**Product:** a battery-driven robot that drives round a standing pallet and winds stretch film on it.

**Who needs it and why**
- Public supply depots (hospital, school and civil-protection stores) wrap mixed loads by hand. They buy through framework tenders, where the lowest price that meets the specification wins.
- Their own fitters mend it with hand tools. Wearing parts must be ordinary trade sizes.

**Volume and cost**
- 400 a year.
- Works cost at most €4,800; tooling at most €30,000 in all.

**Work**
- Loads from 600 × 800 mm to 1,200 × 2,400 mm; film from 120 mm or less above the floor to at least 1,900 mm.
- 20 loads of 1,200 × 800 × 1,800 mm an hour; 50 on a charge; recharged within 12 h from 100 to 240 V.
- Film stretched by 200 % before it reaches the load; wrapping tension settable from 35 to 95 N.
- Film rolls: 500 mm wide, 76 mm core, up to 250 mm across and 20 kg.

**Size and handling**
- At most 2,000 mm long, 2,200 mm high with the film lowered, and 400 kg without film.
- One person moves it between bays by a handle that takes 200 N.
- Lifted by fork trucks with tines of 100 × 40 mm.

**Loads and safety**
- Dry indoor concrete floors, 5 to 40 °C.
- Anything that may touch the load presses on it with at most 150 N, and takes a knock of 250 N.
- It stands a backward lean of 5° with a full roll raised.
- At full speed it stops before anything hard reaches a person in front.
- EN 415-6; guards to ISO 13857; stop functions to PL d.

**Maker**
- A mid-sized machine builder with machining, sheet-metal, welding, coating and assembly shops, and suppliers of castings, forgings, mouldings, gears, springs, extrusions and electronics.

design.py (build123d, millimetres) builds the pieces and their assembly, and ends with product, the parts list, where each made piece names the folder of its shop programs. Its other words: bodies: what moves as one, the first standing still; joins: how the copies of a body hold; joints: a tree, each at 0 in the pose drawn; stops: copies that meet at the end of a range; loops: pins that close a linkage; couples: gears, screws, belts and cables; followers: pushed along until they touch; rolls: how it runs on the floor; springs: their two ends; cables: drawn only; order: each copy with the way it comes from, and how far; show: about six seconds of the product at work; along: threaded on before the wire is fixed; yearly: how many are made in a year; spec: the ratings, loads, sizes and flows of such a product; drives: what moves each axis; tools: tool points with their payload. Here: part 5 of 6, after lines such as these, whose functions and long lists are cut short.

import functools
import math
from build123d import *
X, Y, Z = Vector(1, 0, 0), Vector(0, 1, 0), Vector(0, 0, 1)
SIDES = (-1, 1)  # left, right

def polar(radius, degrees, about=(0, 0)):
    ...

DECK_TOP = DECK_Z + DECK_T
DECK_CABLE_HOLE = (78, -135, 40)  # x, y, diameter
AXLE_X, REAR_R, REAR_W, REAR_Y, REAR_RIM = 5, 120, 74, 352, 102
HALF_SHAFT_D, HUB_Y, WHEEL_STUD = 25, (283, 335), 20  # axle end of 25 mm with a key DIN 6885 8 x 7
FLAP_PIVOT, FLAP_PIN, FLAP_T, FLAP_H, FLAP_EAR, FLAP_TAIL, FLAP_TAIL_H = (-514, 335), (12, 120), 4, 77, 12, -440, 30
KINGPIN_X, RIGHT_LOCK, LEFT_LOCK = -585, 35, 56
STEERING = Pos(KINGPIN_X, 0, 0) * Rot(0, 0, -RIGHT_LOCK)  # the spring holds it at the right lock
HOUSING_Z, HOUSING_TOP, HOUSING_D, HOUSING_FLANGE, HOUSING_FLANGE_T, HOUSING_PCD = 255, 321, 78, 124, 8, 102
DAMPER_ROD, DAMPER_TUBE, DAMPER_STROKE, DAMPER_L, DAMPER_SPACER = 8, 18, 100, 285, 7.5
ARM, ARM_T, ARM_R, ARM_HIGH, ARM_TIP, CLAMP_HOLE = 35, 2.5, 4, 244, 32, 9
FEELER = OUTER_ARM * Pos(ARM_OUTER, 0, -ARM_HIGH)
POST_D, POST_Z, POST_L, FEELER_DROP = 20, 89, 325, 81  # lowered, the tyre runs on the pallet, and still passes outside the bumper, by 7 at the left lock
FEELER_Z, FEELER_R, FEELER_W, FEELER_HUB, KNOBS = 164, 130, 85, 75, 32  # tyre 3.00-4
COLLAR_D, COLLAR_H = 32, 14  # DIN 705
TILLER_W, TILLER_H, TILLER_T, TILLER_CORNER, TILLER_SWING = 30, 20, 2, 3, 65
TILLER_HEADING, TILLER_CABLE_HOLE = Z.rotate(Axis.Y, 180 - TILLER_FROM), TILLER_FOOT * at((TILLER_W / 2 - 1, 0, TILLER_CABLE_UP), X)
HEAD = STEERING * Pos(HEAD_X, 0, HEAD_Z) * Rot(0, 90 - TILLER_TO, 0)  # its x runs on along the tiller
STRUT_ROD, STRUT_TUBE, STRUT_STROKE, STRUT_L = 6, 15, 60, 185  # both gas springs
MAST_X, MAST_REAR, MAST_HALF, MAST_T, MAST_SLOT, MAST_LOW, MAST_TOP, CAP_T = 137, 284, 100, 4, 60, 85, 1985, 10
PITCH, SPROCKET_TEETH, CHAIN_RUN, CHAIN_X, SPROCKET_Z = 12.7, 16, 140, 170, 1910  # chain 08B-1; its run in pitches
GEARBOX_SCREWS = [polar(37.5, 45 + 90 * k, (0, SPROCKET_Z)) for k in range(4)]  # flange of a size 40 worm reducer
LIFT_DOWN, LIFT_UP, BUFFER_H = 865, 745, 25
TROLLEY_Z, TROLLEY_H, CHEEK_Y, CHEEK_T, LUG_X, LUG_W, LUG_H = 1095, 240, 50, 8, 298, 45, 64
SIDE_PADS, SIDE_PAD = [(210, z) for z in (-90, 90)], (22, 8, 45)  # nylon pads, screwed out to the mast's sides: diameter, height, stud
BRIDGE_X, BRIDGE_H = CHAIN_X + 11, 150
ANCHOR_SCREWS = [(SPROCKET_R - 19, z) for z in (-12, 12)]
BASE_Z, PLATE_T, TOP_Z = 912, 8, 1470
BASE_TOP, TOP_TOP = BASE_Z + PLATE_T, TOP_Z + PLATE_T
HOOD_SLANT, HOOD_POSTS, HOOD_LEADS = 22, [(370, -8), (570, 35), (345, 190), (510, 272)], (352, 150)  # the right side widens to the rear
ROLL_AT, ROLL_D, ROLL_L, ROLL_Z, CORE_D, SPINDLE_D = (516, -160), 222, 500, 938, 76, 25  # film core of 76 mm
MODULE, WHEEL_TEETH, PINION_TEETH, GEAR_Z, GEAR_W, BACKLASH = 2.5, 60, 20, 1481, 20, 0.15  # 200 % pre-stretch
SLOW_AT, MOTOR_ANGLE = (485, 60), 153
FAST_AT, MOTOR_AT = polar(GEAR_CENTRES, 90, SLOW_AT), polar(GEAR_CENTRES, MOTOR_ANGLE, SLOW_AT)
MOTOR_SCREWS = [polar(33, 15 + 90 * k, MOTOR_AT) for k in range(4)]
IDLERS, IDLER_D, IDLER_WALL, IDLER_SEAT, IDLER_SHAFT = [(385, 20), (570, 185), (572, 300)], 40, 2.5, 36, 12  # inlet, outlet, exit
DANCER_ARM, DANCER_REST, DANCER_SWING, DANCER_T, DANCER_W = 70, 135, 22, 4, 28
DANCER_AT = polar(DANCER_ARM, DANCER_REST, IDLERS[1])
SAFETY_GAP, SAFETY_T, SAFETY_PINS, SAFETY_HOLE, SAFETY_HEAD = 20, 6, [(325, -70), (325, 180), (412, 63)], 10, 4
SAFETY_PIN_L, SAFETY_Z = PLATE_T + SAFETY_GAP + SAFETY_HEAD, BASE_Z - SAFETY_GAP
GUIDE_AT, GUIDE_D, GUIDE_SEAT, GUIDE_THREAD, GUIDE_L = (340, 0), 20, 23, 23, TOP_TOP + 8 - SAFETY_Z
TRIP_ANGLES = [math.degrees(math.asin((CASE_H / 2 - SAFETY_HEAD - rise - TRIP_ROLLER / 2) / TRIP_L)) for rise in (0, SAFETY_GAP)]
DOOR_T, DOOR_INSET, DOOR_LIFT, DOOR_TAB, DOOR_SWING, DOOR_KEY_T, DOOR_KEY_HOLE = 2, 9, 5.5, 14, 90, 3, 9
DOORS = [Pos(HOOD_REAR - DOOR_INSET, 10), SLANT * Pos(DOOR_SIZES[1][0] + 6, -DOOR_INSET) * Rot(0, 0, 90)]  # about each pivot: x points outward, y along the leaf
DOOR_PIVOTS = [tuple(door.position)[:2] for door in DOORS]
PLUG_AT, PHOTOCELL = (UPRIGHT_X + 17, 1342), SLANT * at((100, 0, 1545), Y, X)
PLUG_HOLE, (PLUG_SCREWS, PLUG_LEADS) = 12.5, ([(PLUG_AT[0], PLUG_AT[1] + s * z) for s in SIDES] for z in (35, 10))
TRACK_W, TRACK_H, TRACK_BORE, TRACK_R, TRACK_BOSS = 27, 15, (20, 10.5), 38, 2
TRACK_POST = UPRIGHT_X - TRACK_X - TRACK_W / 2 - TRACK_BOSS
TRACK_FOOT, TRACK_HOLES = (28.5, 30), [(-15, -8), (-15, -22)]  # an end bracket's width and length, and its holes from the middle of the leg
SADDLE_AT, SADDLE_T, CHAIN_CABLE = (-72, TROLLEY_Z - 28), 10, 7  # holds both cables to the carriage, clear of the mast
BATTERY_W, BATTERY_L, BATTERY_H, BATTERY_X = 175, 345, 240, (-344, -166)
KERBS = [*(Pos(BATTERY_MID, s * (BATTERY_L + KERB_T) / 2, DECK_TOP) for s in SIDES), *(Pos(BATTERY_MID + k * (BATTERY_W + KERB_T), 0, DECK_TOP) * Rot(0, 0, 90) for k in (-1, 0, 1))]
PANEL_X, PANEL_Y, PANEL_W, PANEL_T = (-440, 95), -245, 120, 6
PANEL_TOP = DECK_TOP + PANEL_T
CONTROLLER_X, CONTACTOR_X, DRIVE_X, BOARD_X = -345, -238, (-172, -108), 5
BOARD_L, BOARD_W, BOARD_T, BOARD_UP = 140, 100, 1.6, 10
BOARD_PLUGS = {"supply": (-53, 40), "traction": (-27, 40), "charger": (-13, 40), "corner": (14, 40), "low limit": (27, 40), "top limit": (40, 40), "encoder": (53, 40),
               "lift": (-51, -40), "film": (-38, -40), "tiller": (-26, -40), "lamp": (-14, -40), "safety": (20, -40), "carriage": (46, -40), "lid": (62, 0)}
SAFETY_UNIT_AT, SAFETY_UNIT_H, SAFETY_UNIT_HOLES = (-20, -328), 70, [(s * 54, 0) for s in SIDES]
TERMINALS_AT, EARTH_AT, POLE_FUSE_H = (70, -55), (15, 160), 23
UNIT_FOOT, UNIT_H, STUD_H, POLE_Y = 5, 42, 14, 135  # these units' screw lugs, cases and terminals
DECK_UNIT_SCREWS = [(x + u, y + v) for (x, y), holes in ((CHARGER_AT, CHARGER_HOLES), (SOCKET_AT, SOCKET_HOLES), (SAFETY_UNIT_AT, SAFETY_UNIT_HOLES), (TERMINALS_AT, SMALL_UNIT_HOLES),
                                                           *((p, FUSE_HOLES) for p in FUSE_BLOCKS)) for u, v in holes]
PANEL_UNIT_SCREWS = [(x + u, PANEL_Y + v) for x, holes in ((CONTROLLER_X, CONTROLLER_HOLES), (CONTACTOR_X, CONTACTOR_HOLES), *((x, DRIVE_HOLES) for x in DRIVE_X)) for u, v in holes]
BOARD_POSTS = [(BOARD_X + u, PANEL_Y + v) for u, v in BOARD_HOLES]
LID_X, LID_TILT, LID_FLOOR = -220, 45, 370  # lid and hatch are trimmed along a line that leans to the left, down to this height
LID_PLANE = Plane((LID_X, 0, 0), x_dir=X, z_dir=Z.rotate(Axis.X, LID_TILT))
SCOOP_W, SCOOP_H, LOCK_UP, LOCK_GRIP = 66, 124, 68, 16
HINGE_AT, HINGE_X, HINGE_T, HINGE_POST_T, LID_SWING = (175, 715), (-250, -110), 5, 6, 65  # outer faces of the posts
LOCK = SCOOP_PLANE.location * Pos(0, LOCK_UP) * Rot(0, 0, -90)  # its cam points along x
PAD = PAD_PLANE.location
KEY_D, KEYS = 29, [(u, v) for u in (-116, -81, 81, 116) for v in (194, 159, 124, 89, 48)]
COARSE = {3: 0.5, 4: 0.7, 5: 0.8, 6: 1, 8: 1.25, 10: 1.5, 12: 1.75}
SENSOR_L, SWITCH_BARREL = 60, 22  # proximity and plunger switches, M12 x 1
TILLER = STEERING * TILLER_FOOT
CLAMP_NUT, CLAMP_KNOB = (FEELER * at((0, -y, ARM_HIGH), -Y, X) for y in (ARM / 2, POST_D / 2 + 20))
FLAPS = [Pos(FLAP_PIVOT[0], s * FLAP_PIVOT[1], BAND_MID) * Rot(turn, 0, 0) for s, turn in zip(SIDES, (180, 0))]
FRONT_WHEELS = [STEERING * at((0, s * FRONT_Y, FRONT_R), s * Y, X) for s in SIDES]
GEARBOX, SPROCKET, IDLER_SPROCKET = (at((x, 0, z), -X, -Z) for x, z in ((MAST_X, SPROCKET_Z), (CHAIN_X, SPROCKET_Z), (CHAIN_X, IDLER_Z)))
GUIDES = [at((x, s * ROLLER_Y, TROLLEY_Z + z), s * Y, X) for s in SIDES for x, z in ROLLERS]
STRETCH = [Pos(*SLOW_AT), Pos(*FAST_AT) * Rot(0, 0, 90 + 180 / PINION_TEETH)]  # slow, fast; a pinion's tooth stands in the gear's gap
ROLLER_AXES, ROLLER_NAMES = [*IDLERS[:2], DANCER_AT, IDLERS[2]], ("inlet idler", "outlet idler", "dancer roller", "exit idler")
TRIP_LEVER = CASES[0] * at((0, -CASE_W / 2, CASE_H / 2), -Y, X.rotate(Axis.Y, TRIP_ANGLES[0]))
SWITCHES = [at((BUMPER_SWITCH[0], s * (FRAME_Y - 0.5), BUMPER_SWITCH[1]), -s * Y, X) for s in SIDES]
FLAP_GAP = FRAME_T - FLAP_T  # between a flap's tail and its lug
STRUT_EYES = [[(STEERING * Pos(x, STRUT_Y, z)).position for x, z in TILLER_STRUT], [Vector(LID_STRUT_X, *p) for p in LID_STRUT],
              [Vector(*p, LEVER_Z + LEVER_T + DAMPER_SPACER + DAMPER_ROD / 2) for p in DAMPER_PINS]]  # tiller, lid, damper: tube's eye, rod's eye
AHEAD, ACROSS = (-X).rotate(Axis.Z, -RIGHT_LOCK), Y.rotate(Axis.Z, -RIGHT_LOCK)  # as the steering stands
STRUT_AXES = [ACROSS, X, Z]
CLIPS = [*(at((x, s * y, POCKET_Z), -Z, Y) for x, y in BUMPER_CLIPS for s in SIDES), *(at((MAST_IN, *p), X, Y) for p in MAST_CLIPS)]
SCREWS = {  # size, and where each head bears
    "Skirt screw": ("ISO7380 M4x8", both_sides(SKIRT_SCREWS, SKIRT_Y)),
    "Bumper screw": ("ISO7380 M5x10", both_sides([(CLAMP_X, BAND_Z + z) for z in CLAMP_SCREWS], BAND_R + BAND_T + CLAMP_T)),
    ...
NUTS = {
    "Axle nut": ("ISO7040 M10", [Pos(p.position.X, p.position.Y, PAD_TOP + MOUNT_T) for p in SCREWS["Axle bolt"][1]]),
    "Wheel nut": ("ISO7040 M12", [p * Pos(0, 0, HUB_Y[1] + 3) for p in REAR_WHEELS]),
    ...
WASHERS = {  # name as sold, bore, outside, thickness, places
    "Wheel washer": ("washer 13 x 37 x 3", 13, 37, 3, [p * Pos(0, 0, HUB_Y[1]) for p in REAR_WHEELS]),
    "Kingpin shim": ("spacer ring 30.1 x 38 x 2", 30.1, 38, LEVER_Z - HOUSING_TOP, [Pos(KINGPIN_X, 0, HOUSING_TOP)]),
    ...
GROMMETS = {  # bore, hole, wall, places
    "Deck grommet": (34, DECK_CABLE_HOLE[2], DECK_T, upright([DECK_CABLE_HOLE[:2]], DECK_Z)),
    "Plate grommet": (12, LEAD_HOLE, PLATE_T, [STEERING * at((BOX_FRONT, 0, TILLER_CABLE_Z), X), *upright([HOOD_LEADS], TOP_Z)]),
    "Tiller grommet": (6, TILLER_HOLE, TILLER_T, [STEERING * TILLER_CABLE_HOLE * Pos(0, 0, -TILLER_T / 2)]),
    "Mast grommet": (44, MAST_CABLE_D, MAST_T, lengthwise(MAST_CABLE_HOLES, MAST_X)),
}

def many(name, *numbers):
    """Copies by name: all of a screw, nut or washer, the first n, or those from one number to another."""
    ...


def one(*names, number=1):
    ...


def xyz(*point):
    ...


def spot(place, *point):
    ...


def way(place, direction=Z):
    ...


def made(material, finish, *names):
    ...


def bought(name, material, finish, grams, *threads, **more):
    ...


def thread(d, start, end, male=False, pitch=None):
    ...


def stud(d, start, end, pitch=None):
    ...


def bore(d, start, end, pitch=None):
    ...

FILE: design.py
BLACK, GREY, ZINC = "black paint", "#c4c5c7 paint", "zinc steel"
STEEL, SHEET, BAR, ALUMINIUM, ACETAL = "mild steel S235", "steel DC01", "free-cutting steel 11SMnPb30", "aluminium 6061-T6", "acetal (POM)"
STRONG_STEEL, LIGHT_SHEET = "structural steel S355", "aluminium 5052-H32"
TRANSAXLE = "transaxle with differential gearbox 28:1, PM motor 24 V 400 W 2500 rpm and spring brake 24 V 5 Nm, set in 35 ms, with hand release"
LIFT_MOTOR = "worm gearmotor size 40, 100:1, self-locking, PM motor 24 V 200 W 2500 rpm with two-channel Hall encoder, keyed shaft 20"
FILM_DRIVE = "PM gear motor 24 V 200 W, 330 rpm, 5 Nm, keyed shaft 15"
DRIVE_WHEEL, FRONT_WHEEL = "drive wheel 240 x 74, rubber on aluminium, bore 25 with keyway, 250 kg", "wheel 180 x 50, rubber on ribbed aluminium, ball bearings 20, 250 kg"
FEELER_WHEEL = "foam-filled wheel 3.00-4, 260 x 85, ball bearings 20"
TILLER_GAS_SPRING = "gas spring 6/15 with flat eyes 12 x 6, stroke 60, length 185, 300 N, damped to 0.04 m/s over the whole way out, in any position"
LID_GAS_SPRING, TRACK = "gas spring 6/15 with flat eyes 12 x 6, stroke 60, length 185, 150 N", "energy chain 10.5 x 20 inside, R 38, 950 long, with end brackets and strain relief"
DAMPER = "hydraulic damper with eyes 8/18, stroke 100, length 285, 600 N at 0.1 m/s going in, free going out"
IDLER_UNIT, LAMP = "idler sprocket 08B-1, 16 teeth, on a sealed ball bearing 12", "flashing LED beacon 24 V 3 W, red, with buzzer, stem M20"
STOP_SWITCH, CAM_LOCK = "plunger limit switch M12, 2 NC, positive opening, 10 N, overtravel 5, 24 V 3 A", "cam lock 16 x 16, cam 30"
START_BUTTON, STOP_BUTTON = "industrial push button 22 mm, green, momentary, 1 NO, 24 V", "emergency stop button 22 mm, twist release, 2 NC, 24 V 3 A"
EARTH_TAG = "crimp ring terminal M5, blue, 1.5-2.5 mm2"
LEVER_SWITCH = "safety limit switch with adjustable roller lever, 2 NC, positive opening at 30 degrees, travel 75 degrees, 24 V 3 A"
DOOR_INTERLOCK = "tongue interlock switch with latch of 30 N, 2 NC, positive opening, 24 V 3 A"
MAIN_SWITCH = "panel key switch 22 mm, 2 positions, maintained, 1 NO, 24 V 6 A"
PHOTO_EYE, KINGPIN_BEARING = "diffuse photocell M18, 24 V PNP, range 1.5 m", "sealed ball bearing 6206-2RS, 30 x 62 x 16"

PIECES = {
    **made(STEEL, BLACK, "Deck", "Fork pocket", "Fork stop", "Side frame", "Cross wall", "Belly plate", "Axle mount", "Mast bracket", "Mast gusset", "Deck rib", "Tip skid", "Switch lug", "Shell rail", "Battery kerb", "Stop post",
           "Damper post", "Spring post", "Hinge post", "Trolley cheek", "Trolley bridge", "Trolley lug", "Carriage upright", "Carriage base", "Carriage ledge"),
    **made(ALUMINIUM, BLACK, "Carriage top"),
    **made("spring steel", BLACK, "Bumper band"),
    **made(STEEL, "blackened steel", "Feeler post"),
    **made(SHEET, BLACK, "Head cover", "Cover top", "Cover floor"),
    **made(LIGHT_SHEET, BLACK, "Gear hood", "Safety plate", "Nip guard"),
    **made(LIGHT_SHEET, "aluminium", "Roller door"),
    **made("PET", "clear", "Inlet guard"),
    **made(STEEL, BLACK, "Bumper flap"),
    **made(STEEL, "#dc1410 paint", "Lock keeper"),
    **made(STEEL, GREY, "Skirt", "Right skirt", "Steering top", "Left steering cheek", "Right steering cheek", "Steering front", "Front axle", "Arm flange", "Inner arm", "Arm crank",
           "Outer arm", "Tiller hub", "Tiller head", "Tiller loop", "Head collar", "Head end", "Mast"),
    **made(LIGHT_SHEET, GREY, "Chain guard"),
    **made(STRONG_STEEL, GREY, "Kingpin", "Tiller tube", "Tiller foot"),
    **made(STRONG_STEEL, ZINC, "Steering lever"),
    **made(STEEL, ZINC, "Bumper clamp", "Battery bar", "Service bracket", "Dancer frame", "Hinge arm", "Hinge pad", "Kingpin housing"),
    **made(BAR, ZINC, "Tensioner spacer", "Roller spacer", "Safety pin", "Spring pin", "Idler shaft", "Dancer shaft"),
    **made("steel C45", "blackened steel", "Lower journal", "Upper journal", "Stretch pinion"),
    **made(ALUMINIUM, "aluminium", "Control plate", "Lid plate", "Bearing seat", "Stretch tube", "Idler tube", "Roll spindle", "Plate guide", "Stretch gear"),
    **made(ACETAL, "black plastic", "Guide roller", "Idler plug", "Lower core plug", "Upper core plug"),
    **made("TPU", "#d8c93a rubber", "Stretch sleeve"),
    **made("TPU", "black rubber", "Stop sleeve"),
    **made("spring steel", ZINC, "Steering spring", "Dancer spring"),
    **made("ABS", "#dc1410 plastic", "Shell"),
    **made("ABS", "#737678 plastic", "Lid"),
    **made(LIGHT_SHEET, "#54565c paint", "Keypad plate"),
    **made("FR4", "green", "Control board", "Keypad board"),
    "Mast shelf": {"folder": "mast_end", "material": STEEL, "finish": BLACK},
    "Mast cap": {"folder": "mast_end", "material": STEEL, "finish": GREY},
    **{name: {"bought": size} for name, (size, _) in {**SCREWS, **NUTS}.items()},
    **{name: {"bought": SCREWS[name][0], "finish": ZINC} for name in ("Shell screw", "Skirt screw", "Bumper screw", "Keypad screw")},
    **{name: {"bought": size} if size.startswith("ISO") else bought(size, "nylon" if "nylon" in size else "steel", "white plastic" if "nylon" in size else ZINC,
                                                                    round((outside ** 2 - inside ** 2) * thick * (0.0009 if "nylon" in size else 0.0062), 1))
       for name, (size, inside, outside, thick, _) in WASHERS.items()},
    **{name: bought(f"rubber grommet, bore {inside}, for a hole of {hole} in a wall of {wall}", "rubber", "black rubber", round((hole ** 2 - inside ** 2) * (wall + 8) * 0.001, 1))
       for name, (inside, hole, wall, _) in GROMMETS.items()},
    "Lid stop": {"bought": "ISO2338 6x12"}, "Post pin": {"bought": "ISO2338 4x24"}, "Flap pivot": {"bought": "ISO2338 12x120"},
    "Battery rod": {"bought": "ROD M8x270"}, "Key board post": {"bought": "STANDOFF M3x10"},
    "Guide bearing": {"bought": "BEARING 6200"}, "Guide bearing inner ring": {"bought": "BEARING 6200"},
    "Stretch bearing": {"bought": "BEARING 6202"}, "Stretch bearing inner ring": {"bought": "BEARING 6202"},
    "Kingpin bearing": bought(KINGPIN_BEARING, "bearing steel", "steel", 135), "Kingpin bearing inner ring": bought(KINGPIN_BEARING, "bearing steel", "steel", 65),
    "Transaxle": bought(TRANSAXLE, "aluminium", BLACK, 15500),
    "Half shaft": bought(TRANSAXLE, "steel", "steel", 1300, stud(12, HUB_Y[1], HUB_Y[1] + WHEEL_STUD)),
    "Rear rim": bought(DRIVE_WHEEL, "aluminium", "#e4e4e4 paint", 1700), "Rear tyre": bought(DRIVE_WHEEL, "rubber", "black rubber", 1100),
    "Front rim": bought(FRONT_WHEEL, "aluminium", "aluminium", 760), "Front tyre": bought(FRONT_WHEEL, "rubber", "black rubber", 580),
    "Front wheel bearings": bought(FRONT_WHEEL, "bearing steel", "blackened steel", 240),
    "Feeler rim": bought(FEELER_WHEEL, STEEL, BLACK, 810), "Feeler tyre": bought(FEELER_WHEEL, "rubber", "black rubber", 1900),
    "Feeler wheel bearings": bought(FEELER_WHEEL, "bearing steel", "blackened steel", 240),
    "Circlip": bought("shaft circlip DIN 471 20 x 1.2, groove 19 x 1.3", "spring steel", "blackened spring steel", 1.3, flexible=True),
    "Roller circlip": bought("bore circlip DIN 472 30 x 1.2, groove 31.4 x 1.3", "spring steel", "blackened spring steel", 2, flexible=True),
    "Lever eye": bought("eye bolt M8 x 20, 140 kg, zinc-plated", "steel", ZINC, 50, stud(8, -20, 0)),
    "Spring adjuster": bought("eye bolt M8 x 40, 140 kg, zinc-plated", "steel", ZINC, 56, stud(8, -40, 0)),
    "Arm plug": bought("tube end plug for tube 35 x 35 x 1-2.5", "polyethylene", "black plastic", 7),
    "Clamp knob": bought("star knob 32, M8x20 stud", "PA6", "black plastic", 22, stud(8, -20, 0)),
    "Set collar": bought("set collar DIN 705 A 20", "steel", "blackened steel", 52, thread(6, (COLLAR_D / 2, 0, COLLAR_H / 2), (POST_D / 2, 0, COLLAR_H / 2))),
    **dict.fromkeys(("Tiller bush", "Idler bush"), bought("flanged plain bush 12 x 14 x 12, flange 20, plastic", "filled pa6 with solid lubricant", "dark grey plastic", 1)),
    "Tiller pivot": bought("shoulder screw 12 x 50, M10, ISO 7379, 12.9", "alloy steel 12.9", ZINC, 66, stud(10, 0, -16)),
    "Door pivot": bought("shoulder screw 6 x 8, M5, ISO 7379, 12.9", "alloy steel 12.9", "blackened steel", 5, stud(5, 0, -9.5)),
    "Lid pivot": bought("shoulder screw 8 x 6, M6, ISO 7379, 12.9", "alloy steel 12.9", "blackened steel", 9, stud(6, 0, -11)),
    "Damper stud": bought("shoulder screw 8 x 16, M6, ISO 7379, 12.9", "alloy steel 12.9", "blackened steel", 13, stud(6, 0, -11)),
    "Long stud": bought("shoulder screw 6 x 12, M5, ISO 7379, 12.9", "alloy steel 12.9", "blackened steel", 6, stud(5, 0, -9.5)),
    "Short stud": bought("shoulder screw 6 x 8, M5, ISO 7379, 12.9", "alloy steel 12.9", "blackened steel", 5, stud(5, 0, -9.5)),
    "Strut pin": bought("shoulder screw 6 x 50, M5, ISO 7379, 12.9", "alloy steel 12.9", ZINC, 14, stud(5, 0, -9.5)),
    "Swing stop": bought("hardened dowel pin 12 m6 x 60, steel, ISO 8734", "bearing steel", "steel", 53),
    "Tiller gas spring": bought(TILLER_GAS_SPRING, STEEL, BLACK, 53), "Tiller gas spring rod": bought(TILLER_GAS_SPRING, "steel C35", "blackened steel", 27),
    "Lid gas spring": bought(LID_GAS_SPRING, STEEL, BLACK, 53), "Lid gas spring rod": bought(LID_GAS_SPRING, "steel C35", "blackened steel", 27),
    "Damper": bought(DAMPER, STEEL, BLACK, 135), "Damper rod": bought(DAMPER, "steel C35", "steel", 70),
    "Guide bush": bought("flanged plain bush 20 x 23 x 7, flange 30, plastic", "filled pa6 with solid lubricant", "dark grey plastic", 1.7),
    "Hole plug": bought("hole plug 22 mm, flat head 26.5, for a wall of 4", "pa66", "grey plastic", 1.4),
    "Lid rest": bought("self-adhesive rubber foot 12 x 10", "rubber", "black rubber", 1.4),
    "Cable clip": bought("self-adhesive cable clip for bundles to 26 x 10", "nylon", "black plastic", 2),
    "Lane clip": bought("self-adhesive cable clip for bundles to 18 x 10", "nylon", "black plastic", 1.5),
    "Cable saddle": bought("double cable clamp 2 x 7, with a nut M5", "nylon", "black plastic", 4, bore(5, 0, SADDLE_T)),
    "Track end": bought(TRACK, "PA6-GF30", "black plastic", 83, *(thread(5, (-TRACK_W / 2 - TRACK_BOSS, *p), (12 - TRACK_W / 2 - TRACK_BOSS, *p)) for p in TRACK_HOLES)),
    "Track post": bought("male-female hexagon standoff M5 x 25 + 8, steel", "steel", ZINC, 10, stud(5, -8, 0), bore(5, TRACK_POST, TRACK_POST - 11)),
    "Side pad": bought("adjustable nylon glide 22 on a steel stud M8 x 45 with hexagon socket", "steel", "white plastic", 21, stud(8, SIDE_PAD[1], sum(SIDE_PAD[1:]))),
    "Drive rocker": bought("round snap-in rocker switch, hole 20, (on)-off-(on), 24 V 6 A", "PA6", "black plastic", 6),
    "Buffer": bought("rubber buffer 20 x 25, stud M6", "rubber", "black rubber", 16, stud(6, -10, 0)),
    "Lift gearmotor": bought(LIFT_MOTOR, "aluminium", "grey paint", 5200, *(thread(6, (SPROCKET_Z - z, y, 0), (SPROCKET_Z - z, y, 11)) for y, z in GEARBOX_SCREWS)),
    "Lift shaft": bought(LIFT_MOTOR, "steel", "steel", 360),
    "Drive sprocket": bought("sprocket 08B-1, 16 teeth, bore 20, keyway 6", "steel C45", "steel", 360, thread(6, (22.5, 0, 14), (12.8, 0, 14))),
    "Idler sprocket": bought(IDLER_UNIT, "steel C45", "steel", 150), "Idler sprocket bearing": bought(IDLER_UNIT, "bearing steel", "steel", 20),
    "Chain": bought(f"roller chain 08B-1, simplex, {2 * CHAIN_RUN + SPROCKET_TEETH} pitches", "steel", "blackened steel", 2600),
    "Chain link": bought("attachment link for roller chain 08B-1, two holes M6", "steel", ZINC, 130, *(thread(6, (BRIDGE_X, y, z), (CHAIN_X - 9, y, z)) for y, z in ANCHOR_SCREWS)),
    "Lamp base": bought(LAMP, "ABS", "black plastic", 45, stud(20, -MAST_T - 4, 0, 1.5)), "Lamp dome": bought(LAMP, "PC", "#b0100c plastic", 30),
    "Lamp nut": bought("hex lock nut M20x1.5, 24 across flats, 3 high", "brass", "nickel", 4, bore(20, 0, 3, 1.5)),
    "Gear key": bought("parallel key DIN 6885 A 5 x 5 x 16", "steel C45", "steel", 3),
    "Film gearmotor": bought(FILM_DRIVE, "steel", BLACK, 3900, *(thread(6, (x - MOTOR_AT[0], y - MOTOR_AT[1], 0), (x - MOTOR_AT[0], y - MOTOR_AT[1], -12)) for x, y in MOTOR_SCREWS)),
    "Film shaft": bought(FILM_DRIVE, "steel", "steel", 160, bore(6, GEAR_Z + GEAR_W - TOP_Z - 0.5, GEAR_Z + GEAR_W - TOP_Z - 17.5)),
    "Hood post": bought("male-female hexagon standoff M6 x 100 + 8, steel", "steel", ZINC, 66, stud(6, -8, 0), bore(6, 100, 87)),
    "Board post": bought("male-female hexagon standoff M3 x 10 + 5, brass", "brass", "brass", 2, stud(3, -5, 0), bore(3, BOARD_UP, 3.5)),
    "Photocell": bought(PHOTO_EYE, "PBT", "black plastic", 25, stud(18, -55, 0, 1)), "Photocell nut": bought(PHOTO_EYE, "PBT", "black plastic", 2, bore(18, 0, 4, 1)),
    "Carriage plug": bought("heavy-duty connector, 15 poles 10 A, keyed, with hood and gland", "aluminium", BLACK, 190, *(thread(4, (0, z - PLUG_AT[1], 0), (0, z - PLUG_AT[1], 9)) for _, z in PLUG_SCREWS)),
    "Film roll": bought("stretch film 500 mm x 23 um on a 76 mm core", "LDPE", "#e6e6e8 plastic", 16000, prop=True),
    "Sensor": bought("inductive proximity sensor M12, 24 V PNP, range 4 mm, with lead", "brass", "nickel", 30, stud(12, 0, SENSOR_L, 1)),
    **dict.fromkeys(("Dancer sensor", "Steering sensor"), bought("analogue inductive sensor M12, 24 V, output 0-10 V, range 4 mm, with lead", "brass", "nickel", 30, stud(12, 0, SENSOR_L, 1))),
    "Tiller sensor": bought("inductive safety sensor M12, 24 V, two safe outputs, PL d, range 4 mm, with lead", "brass", "black paint", 35, stud(12, 0, SENSOR_L, 1)),
    "Stop switch": bought(STOP_SWITCH, "zinc", "black plastic", 70, stud(12, 0, SWITCH_BARREL, 1)), "Switch plunger": bought(STOP_SWITCH, "stainless steel", "steel", 4),

    "Plate switch": bought(LEVER_SWITCH, "PA6-GF30", "black plastic", 80), "Trip lever": bought(LEVER_SWITCH, "steel", ZINC, 28),
    "Door switch": bought(DOOR_INTERLOCK, "PA6-GF30", "black plastic", 75),
    "Door key": bought(DOOR_INTERLOCK, "stainless steel", "steel", 10, *(thread(4, (s * DOOR_KEY_HOLE, 0, 0), (s * DOOR_KEY_HOLE, 0, DOOR_KEY_T)) for s in SIDES)),
    "Safety controller": bought("programmable safety controller 24 V, PL d, response 15 ms, 16 inputs with test pulses, 7 safe outputs 2 A with fast clamp, 2 signal contacts", "PC", "#f0c020 plastic", 300),
    "Key switch": bought(MAIN_SWITCH, "zinc", "chrome", 26, stud(22, -16, 0, 1.5)),
    "Key switch contacts": bought(MAIN_SWITCH, "PA6", "grey plastic", 18, bore(22, 0, -15, 1.5)),
    "Battery": bought("gel lead-acid battery 12 V 110 Ah, with lifting handles", "lead and PP", "dark grey plastic", 33000, *(thread(8, (0, s * POLE_Y, BATTERY_H + 3), (0, s * POLE_Y, BATTERY_H + STUD_H), True) for s in SIDES)),
    "Traction controller": bought("reversing PM motor controller 24 V 70 A, with an enable input for each direction", "aluminium", "black plastic", 700),
    "Contactor": bought("DC contactor 24 V 125 A, coil 24 V 8 W, with mirror contact and precharge resistor", "PA6", "black plastic", 450),
    "Motor drive": bought("reversing PM motor drive 24 V 25 A, with an enable input for each direction and dynamic braking", "aluminium", "aluminium", 260),
    "Charger": bought("battery charger 100-240 V to 24 V 13 A, with drive inhibit contact", "aluminium", "aluminium", 1500),
    "Main fuse": bought("battery terminal fuse 100 A 58 V, M8", "PA6", "black plastic", 45, bore(8, 3, 3 + STUD_H), stud(8, POLE_FUSE_H + 3, POLE_FUSE_H + STUD_H)),
    "Pole boot": bought("insulating boot for a battery terminal M8", "rubber", "black rubber", 6),
    "Battery connector": bought("two-pole battery connector pair 120 A, keyed", "PC", "red plastic", 160),
    "Terminal block": bought("terminal block, 10 poles, 4 mm2, 32 A, with screw foot", "PA6", "grey plastic", 60),
    "Fuse block": bought("blade fuse block, 2 ways, 32 V, feed stud 100 A, with fuses of 20 A and 5 A and a cover", "PA6", "black plastic", 70),
    "Drive fuse block": bought("blade fuse block, 2 ways, 32 V, feed stud 100 A, with two fuses of 25 A and a cover", "PA6", "black plastic", 70),
    "Earth tag": bought(EARTH_TAG, "copper, tinned", "tin", 0.76), "Earth tag sleeve": bought(EARTH_TAG, "pvc", "blue plastic", 0.09),
    "Mains inlet": bought("appliance inlet IEC 60320 C14, 250 V 10 A, fused, in a surface box", "PA6", "black plastic", 45),
    "Lock barrel": bought(CAM_LOCK, "zinc", "chrome", 12, stud(16, 0, 0.2 - LOCK_GRIP, 1)), "Lock nut": bought(CAM_LOCK, "steel", ZINC, 2, bore(16, 0, 2.5, 1)),
    "Lock plug": bought(CAM_LOCK, "zinc", "blackened steel", 10), "Lock cam": bought(CAM_LOCK, "steel", ZINC, 7),
    "Key": bought("tactile key switch 12 x 12, 24 V 50 mA, with round cap", "PA6", "#d9d9dc plastic", 4),
    "Display": bought("two-digit seven-segment LED display, red, 2 V 20 mA, common cathode", "PC", "#5c1414 plastic", 6),
    "Start button": bought(START_BUTTON, "PA6", "black plastic", 12, stud(22, -16, 0, 1.5)), "Start cap": bought(START_BUTTON, "PA6", "#119a5a plastic", 2),
    "Start contacts": bought(START_BUTTON, "PA6", "grey plastic", 18, bore(22, 0, -15, 1.5)),
    "Stop button": bought(STOP_BUTTON, "PA6", "#f0c020 plastic", 16, stud(22, -16, 0, 1.5)), "Stop head": bought(STOP_BUTTON, "PA6", "red plastic", 14),
    "Stop contacts": bought(STOP_BUTTON, "PA6", "grey plastic", 30, bore(22, 0, -15, 1.5)),
}

HANDS, DOOR_NAMES = (("left", 1), ("right", 2)), (("door", "Roller door-1", 1), ("side door", "Nip guard-1", 2))
BODIES = {
    "chassis": ["Deck-1"],
    **{f"{hand} drive wheel": one("Half shaft", "Rear rim", "Rear tyre", "Wheel washer", "Wheel nut", number=k) for hand, k in HANDS},
    "steering": [*one("Steering top", "Left steering cheek", "Right steering cheek", "Steering front", "Front axle", "Kingpin", "Kingpin spacer", "Kingpin shim", "Steering lever", "Kingpin washer",
                      "Kingpin nut", "Lever eye", "Lever nut", "Arm flange", "Inner arm", "Arm crank", "Outer arm", "Arm plug", "Clamp nut", "Tiller pivot", "Swing stop", "Park stop", "Park nut",
                      "Pivot nut", "Strut pin", "Strut spacer", "Strut sleeve", "Plate grommet", "Tiller sensor"),
                 *many("Kingpin bearing inner ring", 2), *many("Front wheel bearings", 2), *many("Circlip", 2), *many("Feeler screw"), "Sensor nut-5", "Damper spacer-2", "Damper stud-2"],
    "damper": ["Damper-1"], "damper rod": ["Damper rod-1"],
    **{f"{hand} front wheel": one("Front rim", "Front tyre", number=k) for hand, k in HANDS},
    **{f"{hand} flap": [*one("Bumper flap", "Bumper clamp", number=k), *many("Bumper screw", 4 * k - 3, 4 * k)] for hand, k in HANDS},
    **{f"{hand} plunger": [f"Switch plunger-{k}"] for hand, k in HANDS},
    "feeler clamp": ["Clamp knob-1"],
    "feeler post": [*one("Feeler post", "Post pin", "Feeler wheel bearings"), *many("Set collar", 2), *many("Collar screw")],
    "feeler wheel": one("Feeler rim", "Feeler tyre"),
    "tiller": [*one("Tiller tube", "Tiller foot", "Tiller hub", "Head collar", "Tiller head", "Head end", "Drive rocker", "Tiller grommet", "Short stud", "Strut washer"), *many("Tiller bush", 2), *many("Tiller loop", 2)],
    **{f"{name} strut{part}": one(f"{name.capitalize()} gas spring{part}") for name in ("tiller", "lid") for part in ("", " rod")},
    "lift sprocket": one("Lift shaft", "Drive sprocket", "Sprocket screw"),
    "idler sprocket": ["Idler sprocket-1"],
    "carriage": [*one("Trolley bridge", "Chain link", "Carriage upright", "Carriage base", "Carriage ledge", "Carriage top", "Film gearmotor", "Gear hood", "Photocell", "Photocell nut",
                      "Carriage plug", "Roll spindle", "Spindle screw", "Spring screw", "Spring nut", "Dancer washer", "Dancer spring", "Dancer sensor", "Cable saddle", "Plate switch", "Inlet guard"),
                 "Sensor nut-4", "Plate grommet-2", "Track end-2", *many("Track post", 2), *many("Side pad", 4), *many("Door pivot", 4), *many("Door switch", 2), *many("Guide bush", 2),
                 *(copy for name in ("Front roller screw", "Rear roller screw", "Roller nut", "Pad nut", "Link screw", "Carriage screw", "Ledge screw", "Seat screw", "Motor screw", "Idler screw",
                                     "Idler spacer", "Hood screw", "Plug screw", "Track post screw", "Case screw", "Door spacer") for copy in many(name)),
                 *many("Trolley cheek", 2), *many("Trolley lug", 4), *many("Roller spacer", 8), *many("Guide bearing inner ring", 8), *many("Bearing seat", 4), *many("Stretch bearing", 4),
                 *many("Idler shaft", len(IDLERS)), *many("Hood post", len(HOOD_POSTS))],
    **{f"guide roller {k}": one("Guide roller", "Guide bearing", "Roller circlip", number=k) for k in range(1, 9)},
    **{f"{pace} roller": [*one("Stretch tube", "Stretch sleeve", "Lower journal", "Upper journal", "Gear spacer", "Gear key", "Gear washer", "Gear screw", "Stretch bearing inner ring", number=k),
                          f"Stretch bearing inner ring-{k + 2}", wheel] for pace, k, wheel in (("slow", 1, "Stretch gear-1"), ("fast", 2, "Stretch pinion-1"))},
    "film motor": ["Film shaft-1", "Stretch pinion-2", "Gear washer-3", "Gear screw-3"],
    **{name: [f"Idler tube-{k}", f"Idler plug-{k}", f"Idler plug-{k + 4}", f"Idler bush-{k}", f"Idler bush-{k + 4}"] for k, name in enumerate(ROLLER_NAMES, 1)},
    "dancer": one("Dancer frame", "Dancer shaft", "Dancer screw", "Spring pin"),
    "film roll": one("Lower core plug", "Film roll", "Upper core plug"),
    "safety plate": [*one("Safety plate", "Plate guide", "Guide screw"), *many("Safety pin", len(SAFETY_PINS)), *many("Safety screw")],
    "trip lever": ["Trip lever-1"],
    **{name: [leaf, f"Door key-{k}", *many("Door key screw", 2 * k - 1, 2 * k)] for name, leaf, k in DOOR_NAMES},
    "lid": [*one("Lid", "Lid plate", "Hinge pad", "Lock barrel", "Lock nut", "Keypad plate", "Keypad board", "Start button", "Start cap", "Start contacts", "Stop button", "Stop head", "Stop contacts"),
            "Short stud-2", "Strut washer-2", *many("Hinge arm", 2), *many("Keypad screw"), *many("Keypad washer"), *many("Keypad nut"), *many("Key board post", 5), *many("Key board screw"),
            *many("Key", len(KEYS)), *many("Display", 3), *many("Lid screw"), *many("Lid washer")],
    "lock": one("Lock plug", "Lock cam"),
}


def joined(how, *rows):
    """Each row is one copy and the copies that are joined to it."""
    return [[other, first, how] for first, *others in rows for other in others]


# Screws without a lock nut on the steering, feeler, lid, trolley and carriage are set with thread lock, which is no join here
JOINS = [
    *joined("weld", ["Deck-1", *many("Fork pocket", 2), *many("Side frame", 2), *many("Axle mount", 2), "Mast bracket-1", *many("Mast gusset", 2), *many("Shell rail", 2),
                     *many("Battery kerb", len(KERBS)), *many("Stop post", 2), "Damper post-1", "Spring post-1", *many("Hinge post", 2)],
            *([frame, *many("Fork pocket", 2), "Cross wall-1", "Belly plate-1"] for frame in many("Side frame", 2)), one("Cross wall", "Belly plate"), one("Fork pocket", "Fork stop"),
            *([rib, "Deck-1", "Mast bracket-1", "Fork pocket-2"] for rib in many("Deck rib", 2)),
            ["Mast bracket-1", "Mast shelf-1", *many("Mast gusset", 2)], ["Mast shelf-1", *many("Tip skid", 2)], *(one("Side frame", "Switch lug", number=k) for k in (1, 2)),
            ["Steering top-1", "Kingpin-1", "Steering front-1"], *([cheek, "Steering top-1", "Steering front-1", "Front axle-1"] for cheek in one("Left steering cheek", "Right steering cheek")),
            one("Inner arm", "Arm flange", "Arm crank"), one("Outer arm", "Arm crank", "Clamp nut"),
            [*one("Tiller tube", "Tiller foot", "Head collar"), *many("Tiller loop", 2)], one("Tiller foot", "Tiller hub"), [*one("Tiller head", "Head collar", "Head end"), *many("Tiller loop", 2)],
            one("Mast", "Mast cap"), one("Head cover", "Cover top", "Cover floor"),
            *([f"Trolley cheek-{k}", "Trolley bridge-1", *many("Trolley lug", 2 * k - 1, 2 * k)] for k in (1, 2)), one("Carriage upright", "Carriage base", "Carriage ledge"), ["Hinge pad-1", *many("Hinge arm", 2)]),
    *joined("press", *(one("Stop post", "Stop sleeve", number=k) for k in (1, 2)), *(one("Hinge post", "Lid stop", number=k) for k in (1, 2)),
            ["Belly plate-1", *many("Flap pivot", 2)], ["Kingpin housing-1", *many("Kingpin bearing", 2)], ["Kingpin-1", *many("Kingpin bearing inner ring", 2)], one("Swing stop", "Left steering cheek", "Right steering cheek"),
            one("Outer arm", "Arm plug"), one("Feeler post", "Post pin"), one("Carriage base", "Guide bush"), ["Carriage top-1", "Guide bush-2"], ["Tiller hub-1", *many("Tiller bush", 2)],
            *(one("Guide roller", "Guide bearing", number=k) for k in range(1, 9)), *(one("Bearing seat", "Stretch bearing", number=k) for k in range(1, 5)),
            *(one("Stretch tube", "Lower journal", "Upper journal", number=k) for k in (1, 2)), *([f"{end} journal-{k}", f"Stretch bearing inner ring-{k + up}"] for k in (1, 2) for end, up in (("Lower", 0), ("Upper", 2))),
            *([f"Idler tube-{k}", f"Idler plug-{k}", f"Idler plug-{k + 4}"] for k in range(1, 5)), *(one("Idler plug", "Idler bush", number=k) for k in range(1, 9)), ["Keypad plate-1", *many("Key board post", 5)],
            ["Battery-1", *many("Pole boot", 2)], ["Battery-2", "Pole boot-3"], ["Main fuse-1", "Pole boot-4"]),
    *joined("overmould", *(one("Stretch tube", "Stretch sleeve", number=k) for k in (1, 2))),
    *joined("glue", one("Lid", "Lid plate"), ["Lock keeper-1", *many("Lid rest", 2)],
            ["Fork pocket-2", *many("Cable clip", 2)], ["Fork pocket-1", *many("Cable clip", 3, 4)], ["Mast-1", *many("Cable clip", 5, len(CLIPS))], ["Chain guard-1", *many("Lane clip", 2)]),
    *joined("rests", one("Lower core plug", "Film roll"), one("Film roll", "Upper core plug")),
    *joined("snap", one("Head end", "Drive rocker"), one("Deck", "Deck grommet"), one("Steering front", "Plate grommet"), one("Tiller tube", "Tiller grommet"),
            ["Carriage top-1", "Plate grommet-2"], ["Mast-1", *many("Mast grommet"), *many("Hole plug", 4)]),
    *joined("solder", ["Keypad board-1", *many("Key", len(KEYS)), *many("Display", 3)]),
]


def joint(name, kind, on, point, axis, span=None, moves=None, **more):
    return {"name": name, "type": kind, "on": on, "moves": moves or name, "at": xyz(point), "axis": xyz(axis), **({"range": list(span)} if span else {}), **more}


STEERING_SWEEP = RIGHT_LOCK + LEFT_LOCK
STRUTS = [("tiller strut", "steering", "tiller", STRUT_STROKE, STRUT_L), ("lid strut", "chassis", "lid", STRUT_STROKE, STRUT_L), ("damper", "chassis", "steering", DAMPER_STROKE, DAMPER_L)]
FLAP_SWING, TRIP_SWING = round(math.degrees(math.asin(FLAP_GAP / (FLAP_TAIL - FLAP_PIVOT[0]))), 1), math.ceil(TRIP_ANGLES[0] - TRIP_ANGLES[1])
JOINTS = [
    *(joint(f"{hand} drive wheel", "hinge", "chassis", (AXLE_X, s * REAR_Y, REAR_R), -Y) for (hand, _), s in zip(HANDS, SIDES)),
    joint("steering", "hinge", "chassis", (KINGPIN_X, 0, HOUSING_Z), Z, (0, STEERING_SWEEP)),
    *(joint(f"{hand} front wheel", "hinge", "steering", place.position, -ACROSS) for (hand, _), place in zip(HANDS, FRONT_WHEELS)),
    *(step for (hand, _), s, flap, switch in zip(HANDS, SIDES, FLAPS, SWITCHES)
      for step in (joint(f"{hand} flap", "hinge", "chassis", flap.position, -s * Z, (0, FLAP_SWING)), joint(f"{hand} plunger", "slide", "chassis", switch.position, -s * Y, (0, FLAP_GAP)))),
    joint("feeler clamp", "screw", "steering", CLAMP_NUT.position, way(CLAMP_NUT), (0, 4320), pitch=COARSE[8], comes_out=True),
    joint("feeler height", "slide", "steering", spot(FEELER, 0, 0, ARM_HIGH), Z, (-FEELER_DROP, ARM_HIGH - ARM / 2 - FEELER_Z - FEELER_HUB / 2 - COLLAR_H), "feeler post",
          after={"feeler clamp": 360}, holds_by=["Clamp knob-1", "Feeler post-1"]),
    joint("feeler wheel", "hinge", "feeler post", spot(FEELER, 0, 0, FEELER_Z), Z),
    joint("tiller", "hinge", "steering", TILLER.position, -ACROSS, (0, TILLER_SWING), holds_by="hand"),  # let go, it parks or stays down, as its gas spring has it
    joint("lid", "hinge", "chassis", (LID_X, *HINGE_AT), -X, (0, LID_SWING), after={"lock": 90, "tiller": TILLER_SWING}),  # its gas spring lifts it and keeps it open
    joint("lock", "hinge", "lid", LOCK.position, way(LOCK), (0, 90)),
    *(step for (name, on, _, stroke, length), (a, b), pin in zip(STRUTS, STRUT_EYES, STRUT_AXES)
      for step in (joint(name, "hinge", on, a, pin, (-20, 20)),
                   joint(f"{name} rod", "slide", name, b, (b - a).normalized(), (round(length - stroke - (b - a).length, 1), round(length - (b - a).length, 1))))),
    joint("lift", "slide", "chassis", (CHAIN_X, 0, TROLLEY_Z), Z, (-LIFT_DOWN, LIFT_UP), "carriage"),
    joint("lift sprocket", "hinge", "chassis", SPROCKET.position, X),
    joint("idler sprocket", "hinge", "chassis", IDLER_SPROCKET.position, X),
    *(joint(f"guide roller {k}", "hinge", "carriage", place.position, Y) for k, place in enumerate(GUIDES, 1)),
    *(joint(name, "hinge", "carriage", (*p, TOP_Z), Z) for name, p in (("film motor", MOTOR_AT), ("slow roller", SLOW_AT), ("fast roller", FAST_AT), *zip(("inlet idler", "outlet idler", "exit idler"), IDLERS))),
    joint("dancer", "hinge", "carriage", (*IDLERS[1], TOP_Z), -Z, (0, DANCER_SWING)),
    joint("dancer roller", "hinge", "dancer", (*DANCER_AT, TOP_Z), Z),
    joint("film roll", "hinge", "carriage", (*ROLL_AT, ROLL_Z), Z, lifts_off=True),
    joint("safety plate", "slide", "carriage", (*GUIDE_AT, SAFETY_Z), Z, (0, SAFETY_GAP), holds_by="load"),
    joint("trip lever", "hinge", "carriage", TRIP_LEVER.position, -Y, (0, TRIP_SWING)),
    *(joint(name, "hinge", "carriage", (*pivot, BASE_TOP), -Z, (0, DOOR_SWING), holds_by=one("Door key", "Door switch", number=k)) for (name, _, k), pivot in zip(DOOR_NAMES, DOOR_PIVOTS)),
]


def put(copies, direction=None, travel=60, **more):
    copies = [copies] if isinstance(copies, str) else copies
    return {"put": copies, **({"from": xyz(direction), "travel": travel} if direction else {}), **more}


def along(copies, *moves):
    return put(copies, path=[xyz(move) for move in moves])


def group(name, *steps):
    return {"group": name, "steps": list(steps)}


def fit(name, *numbers):
    """Steps that drive screws, run on nuts or lay washers, each along its own axis."""
    size, *_, places = {**SCREWS, **NUTS, **WASHERS}[name]
    travel, sets = int(size.split("x")[1]) + 3 if name in SCREWS else 24, {}
    for copy in many(name, *numbers):
        sets.setdefault(tuple(way(places[int(copy.split("-")[1]) - 1])), []).append(copy)
    return [put(copies, direction, travel) for direction, copies in sets.items()]


def idler_roller(k):
    return group(f"idler {k}", put(f"Idler tube-{k}"), put(f"Idler plug-{k}", -Z, 25), put(f"Idler plug-{k + 4}", Z, 25), put(f"Idler bush-{k}", -Z, 25), put(f"Idler bush-{k + 4}", Z, 25))


def door_steps(leaf, k):
    """The pivots are driven from inside; they come in between the rollers."""
    out, past = way(DOORS[k - 1], X), ([X * -163, Y * 400], [Y * -35, X * 37.5, Vector(60, 60)])[k - 1]
    return [put(many("Door spacer", 2 * k - 1, 2 * k), out, 30), put(one("Door switch", "Door key", number=k), out, 80), *fit("Case screw", 2 * k + 1, 2 * k + 2), put(leaf, out, 60),
            along(f"Door pivot-{2 * k - 1}", Z * 80, *past), along(f"Door pivot-{2 * k}", Z * -470, *past), *fit("Door key screw", 2 * k - 1, 2 * k)]


def seat_steps(k, side):
    return [put(f"Bearing seat-{k}", side, 20), put(one("Stretch bearing", "Stretch bearing inner ring", number=k), -side, 20), *fit("Seat screw", 3 * k - 2, 3 * k)]


OUT_OF_PAD, OUT_OF_LOCK, ALONG_HEAD, ALONG_ARM = Vector(way(PAD)), Vector(way(LOCK)), Vector(way(HEAD, X)), Vector(way(FEELER, X))
THROUGH_HATCH = [Z * 85, Y * -15, Z * 110, Vector(0, -50, 45), Y * -550]  # a battery's way out
ORDER = [
    put("Deck-1"), put(many("Fork pocket", 2), -Z), put("Fork stop-1", Y), put(many("Side frame", 2), -Z), put("Cross wall-1", -Z, 200), put("Belly plate-1", -Z), put(many("Axle mount", 2), -Z, 250),
    put(many("Deck rib", 2), -Z), put("Mast bracket-1", X), put("Mast shelf-1", X), put(many("Tip skid", 2), X), put("Switch lug-1", Y), put("Switch lug-2", -Y),
    put([*many("Mast gusset", 2), *many("Shell rail", 2), *many("Battery kerb", len(KERBS)), *many("Stop post", 2), "Damper post-1", "Spring post-1", *many("Hinge post", 2)], Z, 200),
    put(many("Stop sleeve", 2), Z), put("Lid stop-1", -X, 15), put("Lid stop-2", X, 15), put("Deck grommet-1", Z, 15),
    along(many("Cable clip", 2), Z * -15, X * 130), along(many("Cable clip", 3, 4), Z * -15, X * -130),
    *fit("Flap washer"), put(many("Bumper flap", 2), -X, 100), put(many("Flap pivot", 2), -Z, 125), put("Skirt-1", -Y), put("Right skirt-1", Y), *fit("Skirt screw"),
    put(["Transaxle-1", *many("Half shaft", 2)], -Z, 200), *fit("Axle bolt"), *(along(many("Axle nut", k, k + 1), Z * 20, s * Y * 60) for k, s in ((1, -1), (3, 1))),
    *(put(one("Rear rim", "Rear tyre", number=k), s * Y, 100) for k, s in ((1, -1), (2, 1))), *fit("Wheel washer"), *fit("Wheel nut"),
    put("Steering sensor-1", Z, 70), put("Sensor nut-1", -Z),
    *(step for k, s in ((1, -1), (2, 1)) for step in (group(f"bumper switch {k}", put(one("Stop switch", "Switch plunger", number=k)), put(f"Switch nut-{k}", s * Y, 20)), put(f"@bumper switch {k}", -s * Y, 30))),

    group("housing", put("Kingpin housing-1"), put(one("Kingpin bearing", "Kingpin bearing inner ring"), -Z, 25), put("Kingpin spacer-1", Z),
          put(one("Kingpin bearing", "Kingpin bearing inner ring", number=2), Z, 25)),
    put("@housing", Z), *fit("Housing screw"),
    group("tiller", put("Tiller tube-1"), put("Tiller foot-1", -TILLER_HEADING.rotate(Axis.Z, -RIGHT_LOCK), 20), put("Tiller hub-1", ACROSS, 45), put("Tiller bush-1", -ACROSS, 15),
          put("Tiller bush-2", ACROSS, 15), put("Head collar-1", ALONG_HEAD), put("Tiller head-1", ALONG_HEAD), put("Head end-1", ALONG_HEAD), put("Tiller loop-1", -ACROSS),
          put("Tiller loop-2", ACROSS), put("Drive rocker-1", ALONG_HEAD, 30), put("Tiller grommet-1", way(STEERING * TILLER_CABLE_HOLE), 15)),
    group("steering", put("Steering top-1"), put("Kingpin-1", Z, 20), put("Steering front-1", -Z), put("Left steering cheek-1", -ACROSS), put("Right steering cheek-1", ACROSS),
          put("Front axle-1", ACROSS, 170), put("Swing stop-1", ACROSS, 65), put("Plate grommet-1", AHEAD, 15), put("Tiller sensor-1", AHEAD, 70), put("Sensor nut-5", AHEAD, 20),
          group("park stop", put("Park stop-1"), put("Park nut-1", -AHEAD, 20)), put("@park stop", AHEAD, 20),
          put(one("Tiller gas spring", "Tiller gas spring rod"), -Z), put(one("Strut spacer", "Strut sleeve"), -Z, 30), put("Strut pin-1", -ACROSS, 70),
          *(step for k, s in ((1, -1), (2, 1)) for step in (put(one("Front rim", "Front tyre", "Front wheel bearings", number=k), s * ACROSS, 58), put(f"Circlip-{k}", s * ACROSS, 15)))),
    put("@steering", -Z, 360), put("Kingpin shim-1", Z), put("Steering lever-1", Z), put("Kingpin washer-1", Z), put("Kingpin nut-1", Z),
    group("lever eye", put("Lever eye-1"), put("Lever nut-1", -Z, 24)), put("@lever eye", Z, 20),
    group("adjuster", put("Spring adjuster-1"), put("Adjuster nut-1", -Y, 30)), put("@adjuster", Y, 25), put("Adjuster nut-2", -Y, 16), put("Steering spring-1", Z, 40),
    *fit("Damper spacer"), put(one("Damper", "Damper rod"), Z, 30), put(many("Damper stud", 2), Z, 30),

    *(group(f"rod {k}", put(f"Battery rod-{k}"), put(f"Rod nut-{k}", -Z, 15)) for k in (1, 2)), put(["@rod 1", "@rod 2"], Z, 20),
    group("panel", put("Control plate-1"), put(["Traction controller-1", "Contactor-1", *many("Motor drive", 2), *many("Board post", len(BOARD_POSTS))], Z), *fit("Unit screw", len(PANEL_UNIT_SCREWS)),
          put("Control board-1", Z), *fit("Board screw")),
    put("@panel", Z, 300), *fit("Panel screw"), put(one("Charger", "Battery connector", "Terminal block", "Fuse block", "Drive fuse block", "Safety controller"), Z, 200),
    *fit("Unit screw", len(PANEL_UNIT_SCREWS) + 1, len(PANEL_UNIT_SCREWS + DECK_UNIT_SCREWS)), *fit("Earth washer"), put(one("Earth tag", "Earth tag sleeve"), Z), *fit("Earth screw"),
    group("service", put("Service bracket-1"), put("Mains inlet-1", Y, 20), *fit("Inlet screw"), put("Key switch-1", Y, 25), put("Key switch contacts-1", -Y, 25)),
    put("@service", Z, 200), *fit("Service screw"), put("Lock keeper-1", Z, 200), *fit("Keeper screw"), put("Shell-1", Z, 700), *fit("Shell screw"),
    along("Battery-1", Z * 33, X * 120, THROUGH_HATCH[0] - Z * 33, *THROUGH_HATCH[1:]), along("Battery-2", *THROUGH_HATCH), along("Battery bar-1", Z * 40, Y * -500), *fit("Battery nut"),
    put("Main fuse-1", Z, 20), along(many("Pole nut"), Z * 45, Y * -600), put(many("Pole boot", 4), Z, 25), put(many("Lid rest", 2), OUT_OF_LOCK, 30),
    group("hinge", put("Hinge pad-1"), put(many("Hinge arm", 2), -Z)), put("@hinge", -Y, 100), put("Lid pivot-1", -X, 20), put("Lid pivot-2", X, 20), *fit("Lid pivot nut"), put("Strut spacer-2", -X, 20),
    put(one("Lid gas spring", "Lid gas spring rod"), -X, 20), put("Strut washer-2", -X, 10), put(["Long stud-1", "Short stud-2"], -X, 25),
    group("key board", put("Keypad board-1"), put([*many("Key", len(KEYS)), *many("Display", 3)], OUT_OF_PAD, 20)),
    group("keypad", put("Keypad plate-1"), put(many("Key board post", 5), OUT_OF_PAD, 15), put("@key board", -OUT_OF_PAD, 20), *fit("Key board screw"),
          put(one("Start button", "Start cap"), OUT_OF_PAD, 25), put(one("Stop button", "Stop head"), OUT_OF_PAD, 25), put(one("Start contacts", "Stop contacts"), -OUT_OF_PAD, 25)),
    group("lid", put("Lid-1"), put("Lid plate-1", -Z, 30), put("@keypad", OUT_OF_PAD), *fit("Keypad screw"), *fit("Keypad washer"), *fit("Keypad nut"),
          put(one("Lock barrel", "Lock plug"), OUT_OF_LOCK, 30), put("Lock nut-1", -OUT_OF_LOCK, 25), put("Lock cam-1", -OUT_OF_LOCK, 15)),
    along("@lid", Vector(way(LOCK, -X)) * 12, Vector(way(LID_PLANE.location)) * 400),  # the lid is screwed on with its hinge open
    *(along(many(name), Z * -180, X * 520) for name in ("Lid washer", "Lid screw")),

    *(group(f"guide {k}", put(f"Guide roller-{k}"), put(one("Guide bearing", "Guide bearing inner ring", number=k), way(place, -Z), 15),
            put(f"Roller circlip-{k}", way(place, -Z), 10)) for k, place in enumerate(GUIDES, 1)),
    group("trolley", put("Trolley bridge-1"), put("Trolley cheek-1", -Y), put("Trolley cheek-2", Y), put(many("Trolley lug", 4), X),
          *(step for s, first in ((-1, 1), (1, 5)) for step in (put(many("Roller spacer", first, first + 3), s * Y), *(put(f"@guide {k}", s * Y) for k in range(first, first + 4)))),
          *fit("Front roller screw"), *fit("Rear roller screw"), *fit("Roller nut"), put(many("Side pad", 2), -Y, 50), put(many("Side pad", 3, 4), Y, 50), *fit("Pad nut")),
    group("head cover", put("Head cover-1"), put("Cover top-1", Z), put("Cover floor-1", X, 120)),
    group("mast", put("Mast-1"), put("Mast cap-1", Z), put(many("Mast grommet"), -X, 15), put(many("Cable clip", 5, len(CLIPS)), X, 160),
          *(along(f"Buffer-{k}", Z * -15, s * Y * -15, X * 100) for k, s in zip((3, 4), SIDES)), put("@trolley", -Z, 1200),
          put(many("Hole plug", 2), -Y, 15), put(many("Hole plug", 3, 4), Y, 15),  # once the front rollers are set to the mast through these holes
          put(one("Lift gearmotor", "Lift shaft"), -X), *fit("Gearbox screw"), put("Drive sprocket-1", X, 160), along("Sprocket screw-1", Z * -30, X * 140),
          put("Tensioner spacer-1", X, 160), put(one("Idler sprocket", "Idler sprocket bearing"), X, 130), put("Tensioner bolt-1", X, 180), *fit("Tensioner washer"), *fit("Tensioner nut"),
          put("Chain-1", in_place="wound"), along("Chain link-1", Y * -15, Z * 110, X * 140), *fit("Link screw"),
          put(many("Sensor", 2), -X, 40), put(many("Sensor nut", 2, 3), -X, 50), put(one("Lamp base", "Lamp dome"), -X, 20), put("Lamp nut-1", X, 160),
          put("@head cover", -X, 120), *fit("Cover screw"), *fit("Tongue screw")),
    put("@mast", X, 300), *(along(many(name, first, first + 2), X * 70, s * Y * -20, X * 100) for name in ("Mast washer", "Mast bolt") for first, s in zip((1, 4), SIDES)),
    *(along(f"Buffer-{k}", Z * 15, s * Y * -15, X * 100) for k, s in zip((1, 2), SIDES)),
    group("guard", put("Chain guard-1"), put(many("Lane clip", 2), -Y, 20), put(many("Track end", 2), Z, 950), *fit("Track screw"), put(many("Track post", 2), X, 15)),
    put("@guard", X, 70), *fit("Guard screw"),

    group("carriage frame", put("Carriage upright-1"), put("Carriage base-1", -Z), put("Carriage ledge-1", X), *seat_steps(1, Z), *seat_steps(2, Z),
          put("Carriage plug-1", -Y), *fit("Plug screw"), put("Roll spindle-1", Z), *fit("Spindle screw"),
          put("Guide bush-1", Z, 15), along(many("Safety pin", len(SAFETY_PINS)), Z * 60, X * 330), put(one("Plate switch", "Trip lever"), Z), *fit("Case screw", 2), put("Cable saddle-1", -X, 20), *fit("Track post screw", 3, 3)),
    put("@carriage frame", X), *fit("Carriage screw"), *fit("Track post screw", 2),
    *(idler_roller(k) for k in range(1, 5)),
    group("dancer", put("Dancer shaft-1"), put("@idler 3", Z, 550), put("Dancer frame-1", (-X).rotate(Axis.Z, DANCER_REST), 120), *fit("Dancer screw"), put("Spring pin-1", Z, 20)),
    *fit("Dancer washer"), put("@dancer", Z, 600), put("@idler 2", X), put(many("Idler shaft", 3), Z, 560), *fit("Idler screw", 3), put(many("Idler spacer", 2), Z, 560),
    put(["@idler 1", "@idler 4"], Z, 560), put(many("Idler spacer", 3, 4), Z), put("Inlet guard-1", Z, 20),
    *(step for k in (1, 2) for step in (
        group(f"stretch roller {k}", put(f"Stretch tube-{k}"), put(f"Stretch sleeve-{k}", Z, 520), put(f"Lower journal-{k}", -Z, 30), put(f"Upper journal-{k}", Z, 30)), put(f"@stretch roller {k}", Z, 600))),
    group("carriage top", put("Carriage top-1"), put(["Plate grommet-2", "Guide bush-2"], Z, 15), *seat_steps(3, -Z), *seat_steps(4, -Z), put(one("Film gearmotor", "Film shaft"), -Z), *fit("Motor screw"), put("Dancer sensor-1", Z, 20), put("Sensor nut-4", Z),
          group("spring screw", put("Spring screw-1"), put("Spring nut-1", -Z, 15)), put("@spring screw", Z, 15)),
    put("@carriage top", Z, 300), *fit("Ledge screw"), *fit("Idler screw", 4, 6), put(many("Gear spacer", 2), Z, 35),
    *(along(f"Gear key-{k}", Vector(way(place, X)) * 6, Z * 30) for k, place in enumerate(STRETCH, 1)),
    put("Stretch gear-1", Z), put(many("Stretch pinion", 2), Z), *fit("Gear washer"), *fit("Gear screw"), put("Dancer spring-1", Z), put(many("Hood post", len(HOOD_POSTS)), Z),
    group("hood", put("Gear hood-1"), put("Photocell-1", way(PHOTOCELL), 65), along("Photocell nut-1", Vector(way(PHOTOCELL)) * -60, Z * -100)), put("@hood", Z, 120), *fit("Hood screw"),
    group("safety plate", put("Safety plate-1"), put("Plate guide-1", Z, 20), *fit("Guide screw")), put("@safety plate", -Z, 600), *fit("Safety screw"),
    *(step for _, leaf, k in DOOR_NAMES for step in door_steps(leaf, k)),
    put("Lower core plug-1", Z, 520), put("Film roll-1", Z, 520), put("Upper core plug-1", Z),

    put("@tiller", AHEAD, 80), put("Tiller pivot-1", -ACROSS, 75), *fit("Pivot nut"), put("Strut washer-1", -Z, 30), put("Short stud-1", -ACROSS, 30),
    group("feeler", put("Arm flange-1"), put("Inner arm-1", ALONG_ARM), put("Arm crank-1", ALONG_ARM), put("Outer arm-1", ALONG_ARM), *fit("Clamp nut"), put("Arm plug-1", ALONG_ARM),
          put("Feeler post-1", -Z, 200), put("Post pin-1", -ALONG_ARM, 30), put("Clamp knob-1", way(CLAMP_NUT), 25), put("Set collar-2", -Z, 140),
          put(one("Feeler rim", "Feeler tyre", "Feeler wheel bearings"), -Z, 130), put("Set collar-1", -Z), *fit("Collar screw")),
    put("@feeler", ACROSS, 10), *fit("Feeler screw"),
    put("Bumper band-1", -X, 200), put("Bumper clamp-1", -Y), put("Bumper clamp-2", Y), *fit("Bumper screw"),
]


def cable(d, *route, finish="black rubber"):
    """A cable along straight runs with round bends. It starts on the chassis; a name in the route hands it on to that body."""
    body, corners = "chassis", []
    for step in route:
        body = step if isinstance(step, str) else body
        corners += [] if isinstance(step, str) else [(body, Vector(step))]
    runs = [b - a for (_, a), (_, b) in zip(corners, corners[1:])]
    needs = [0, *(math.tan(math.radians(max(u.get_angle(v), 5)) / 2) for u, v in zip(runs, runs[1:])), 0]
    through = [(*corners[0], runs[0])]
    for k, (u, v) in enumerate(zip(runs, runs[1:]), 1):
        reach = needs[k] * min(6 * d, 0.97 * u.length / (needs[k - 1] + needs[k]), 0.97 * v.length / (needs[k] + needs[k + 1]))
        through += [(corners[k][0], corners[k][1] - u.normalized() * reach, u), (corners[k][0], corners[k][1] + v.normalized() * reach, v)]
    return {"d": d, "finish": finish, "through": [[body, xyz(point), xyz(run.normalized())] for body, point, run in [*through, (*corners[-1], runs[-1])]]}


def local(place, *points):
    return [spot(place, *point) for point in points]


def from_board(name, z):
    x, y = BOARD_PLUGS[name]
    return [(BOARD_X + x, PANEL_Y + y, PANEL_TOP + BOARD_UP + BOARD_T + 7), (BOARD_X + x, PANEL_Y + y, z)]


def from_safety(k, z):
    """From the k-th of the safety controller's two rows of seven plugs."""
    x, y = SAFETY_UNIT_AT[0] + 12 * (k % 7 - 3), SAFETY_UNIT_AT[1] + 8 - 16 * (k // 7)
    return [(x, y, DECK_TOP + SAFETY_UNIT_H), (x, y, z)]


def on_base(*points):
    return [(*p, BASE_TOP + 1.6) for p in points]


def down_to(point, z):
    return [(*point[:2], z), point]


def through_deck(k, high, low):
    """Down through the deck's hole, in the k-th of seven places."""
    x, y = polar(12 * (k > 0), 60 * k, DECK_CABLE_HOLE)
    return [(x, y, high), (x, y, low)]


def into_mast(y, z, x):
    """Slanting through the mast's lower hole, to run up inside it at x."""
    return [(MAST_X - 40, y, z - 45), (x, y, z + 1.1 * (x - MAST_X))]


def down_kingpin(y, z):
    """Down the kingpin's bore, so far off its axis."""
    top, *bore = local(STEERING, *((0, y, height) for height in (z, 385, 290, 165)))
    return [top, bore[0], "steering", *bore[1:]]
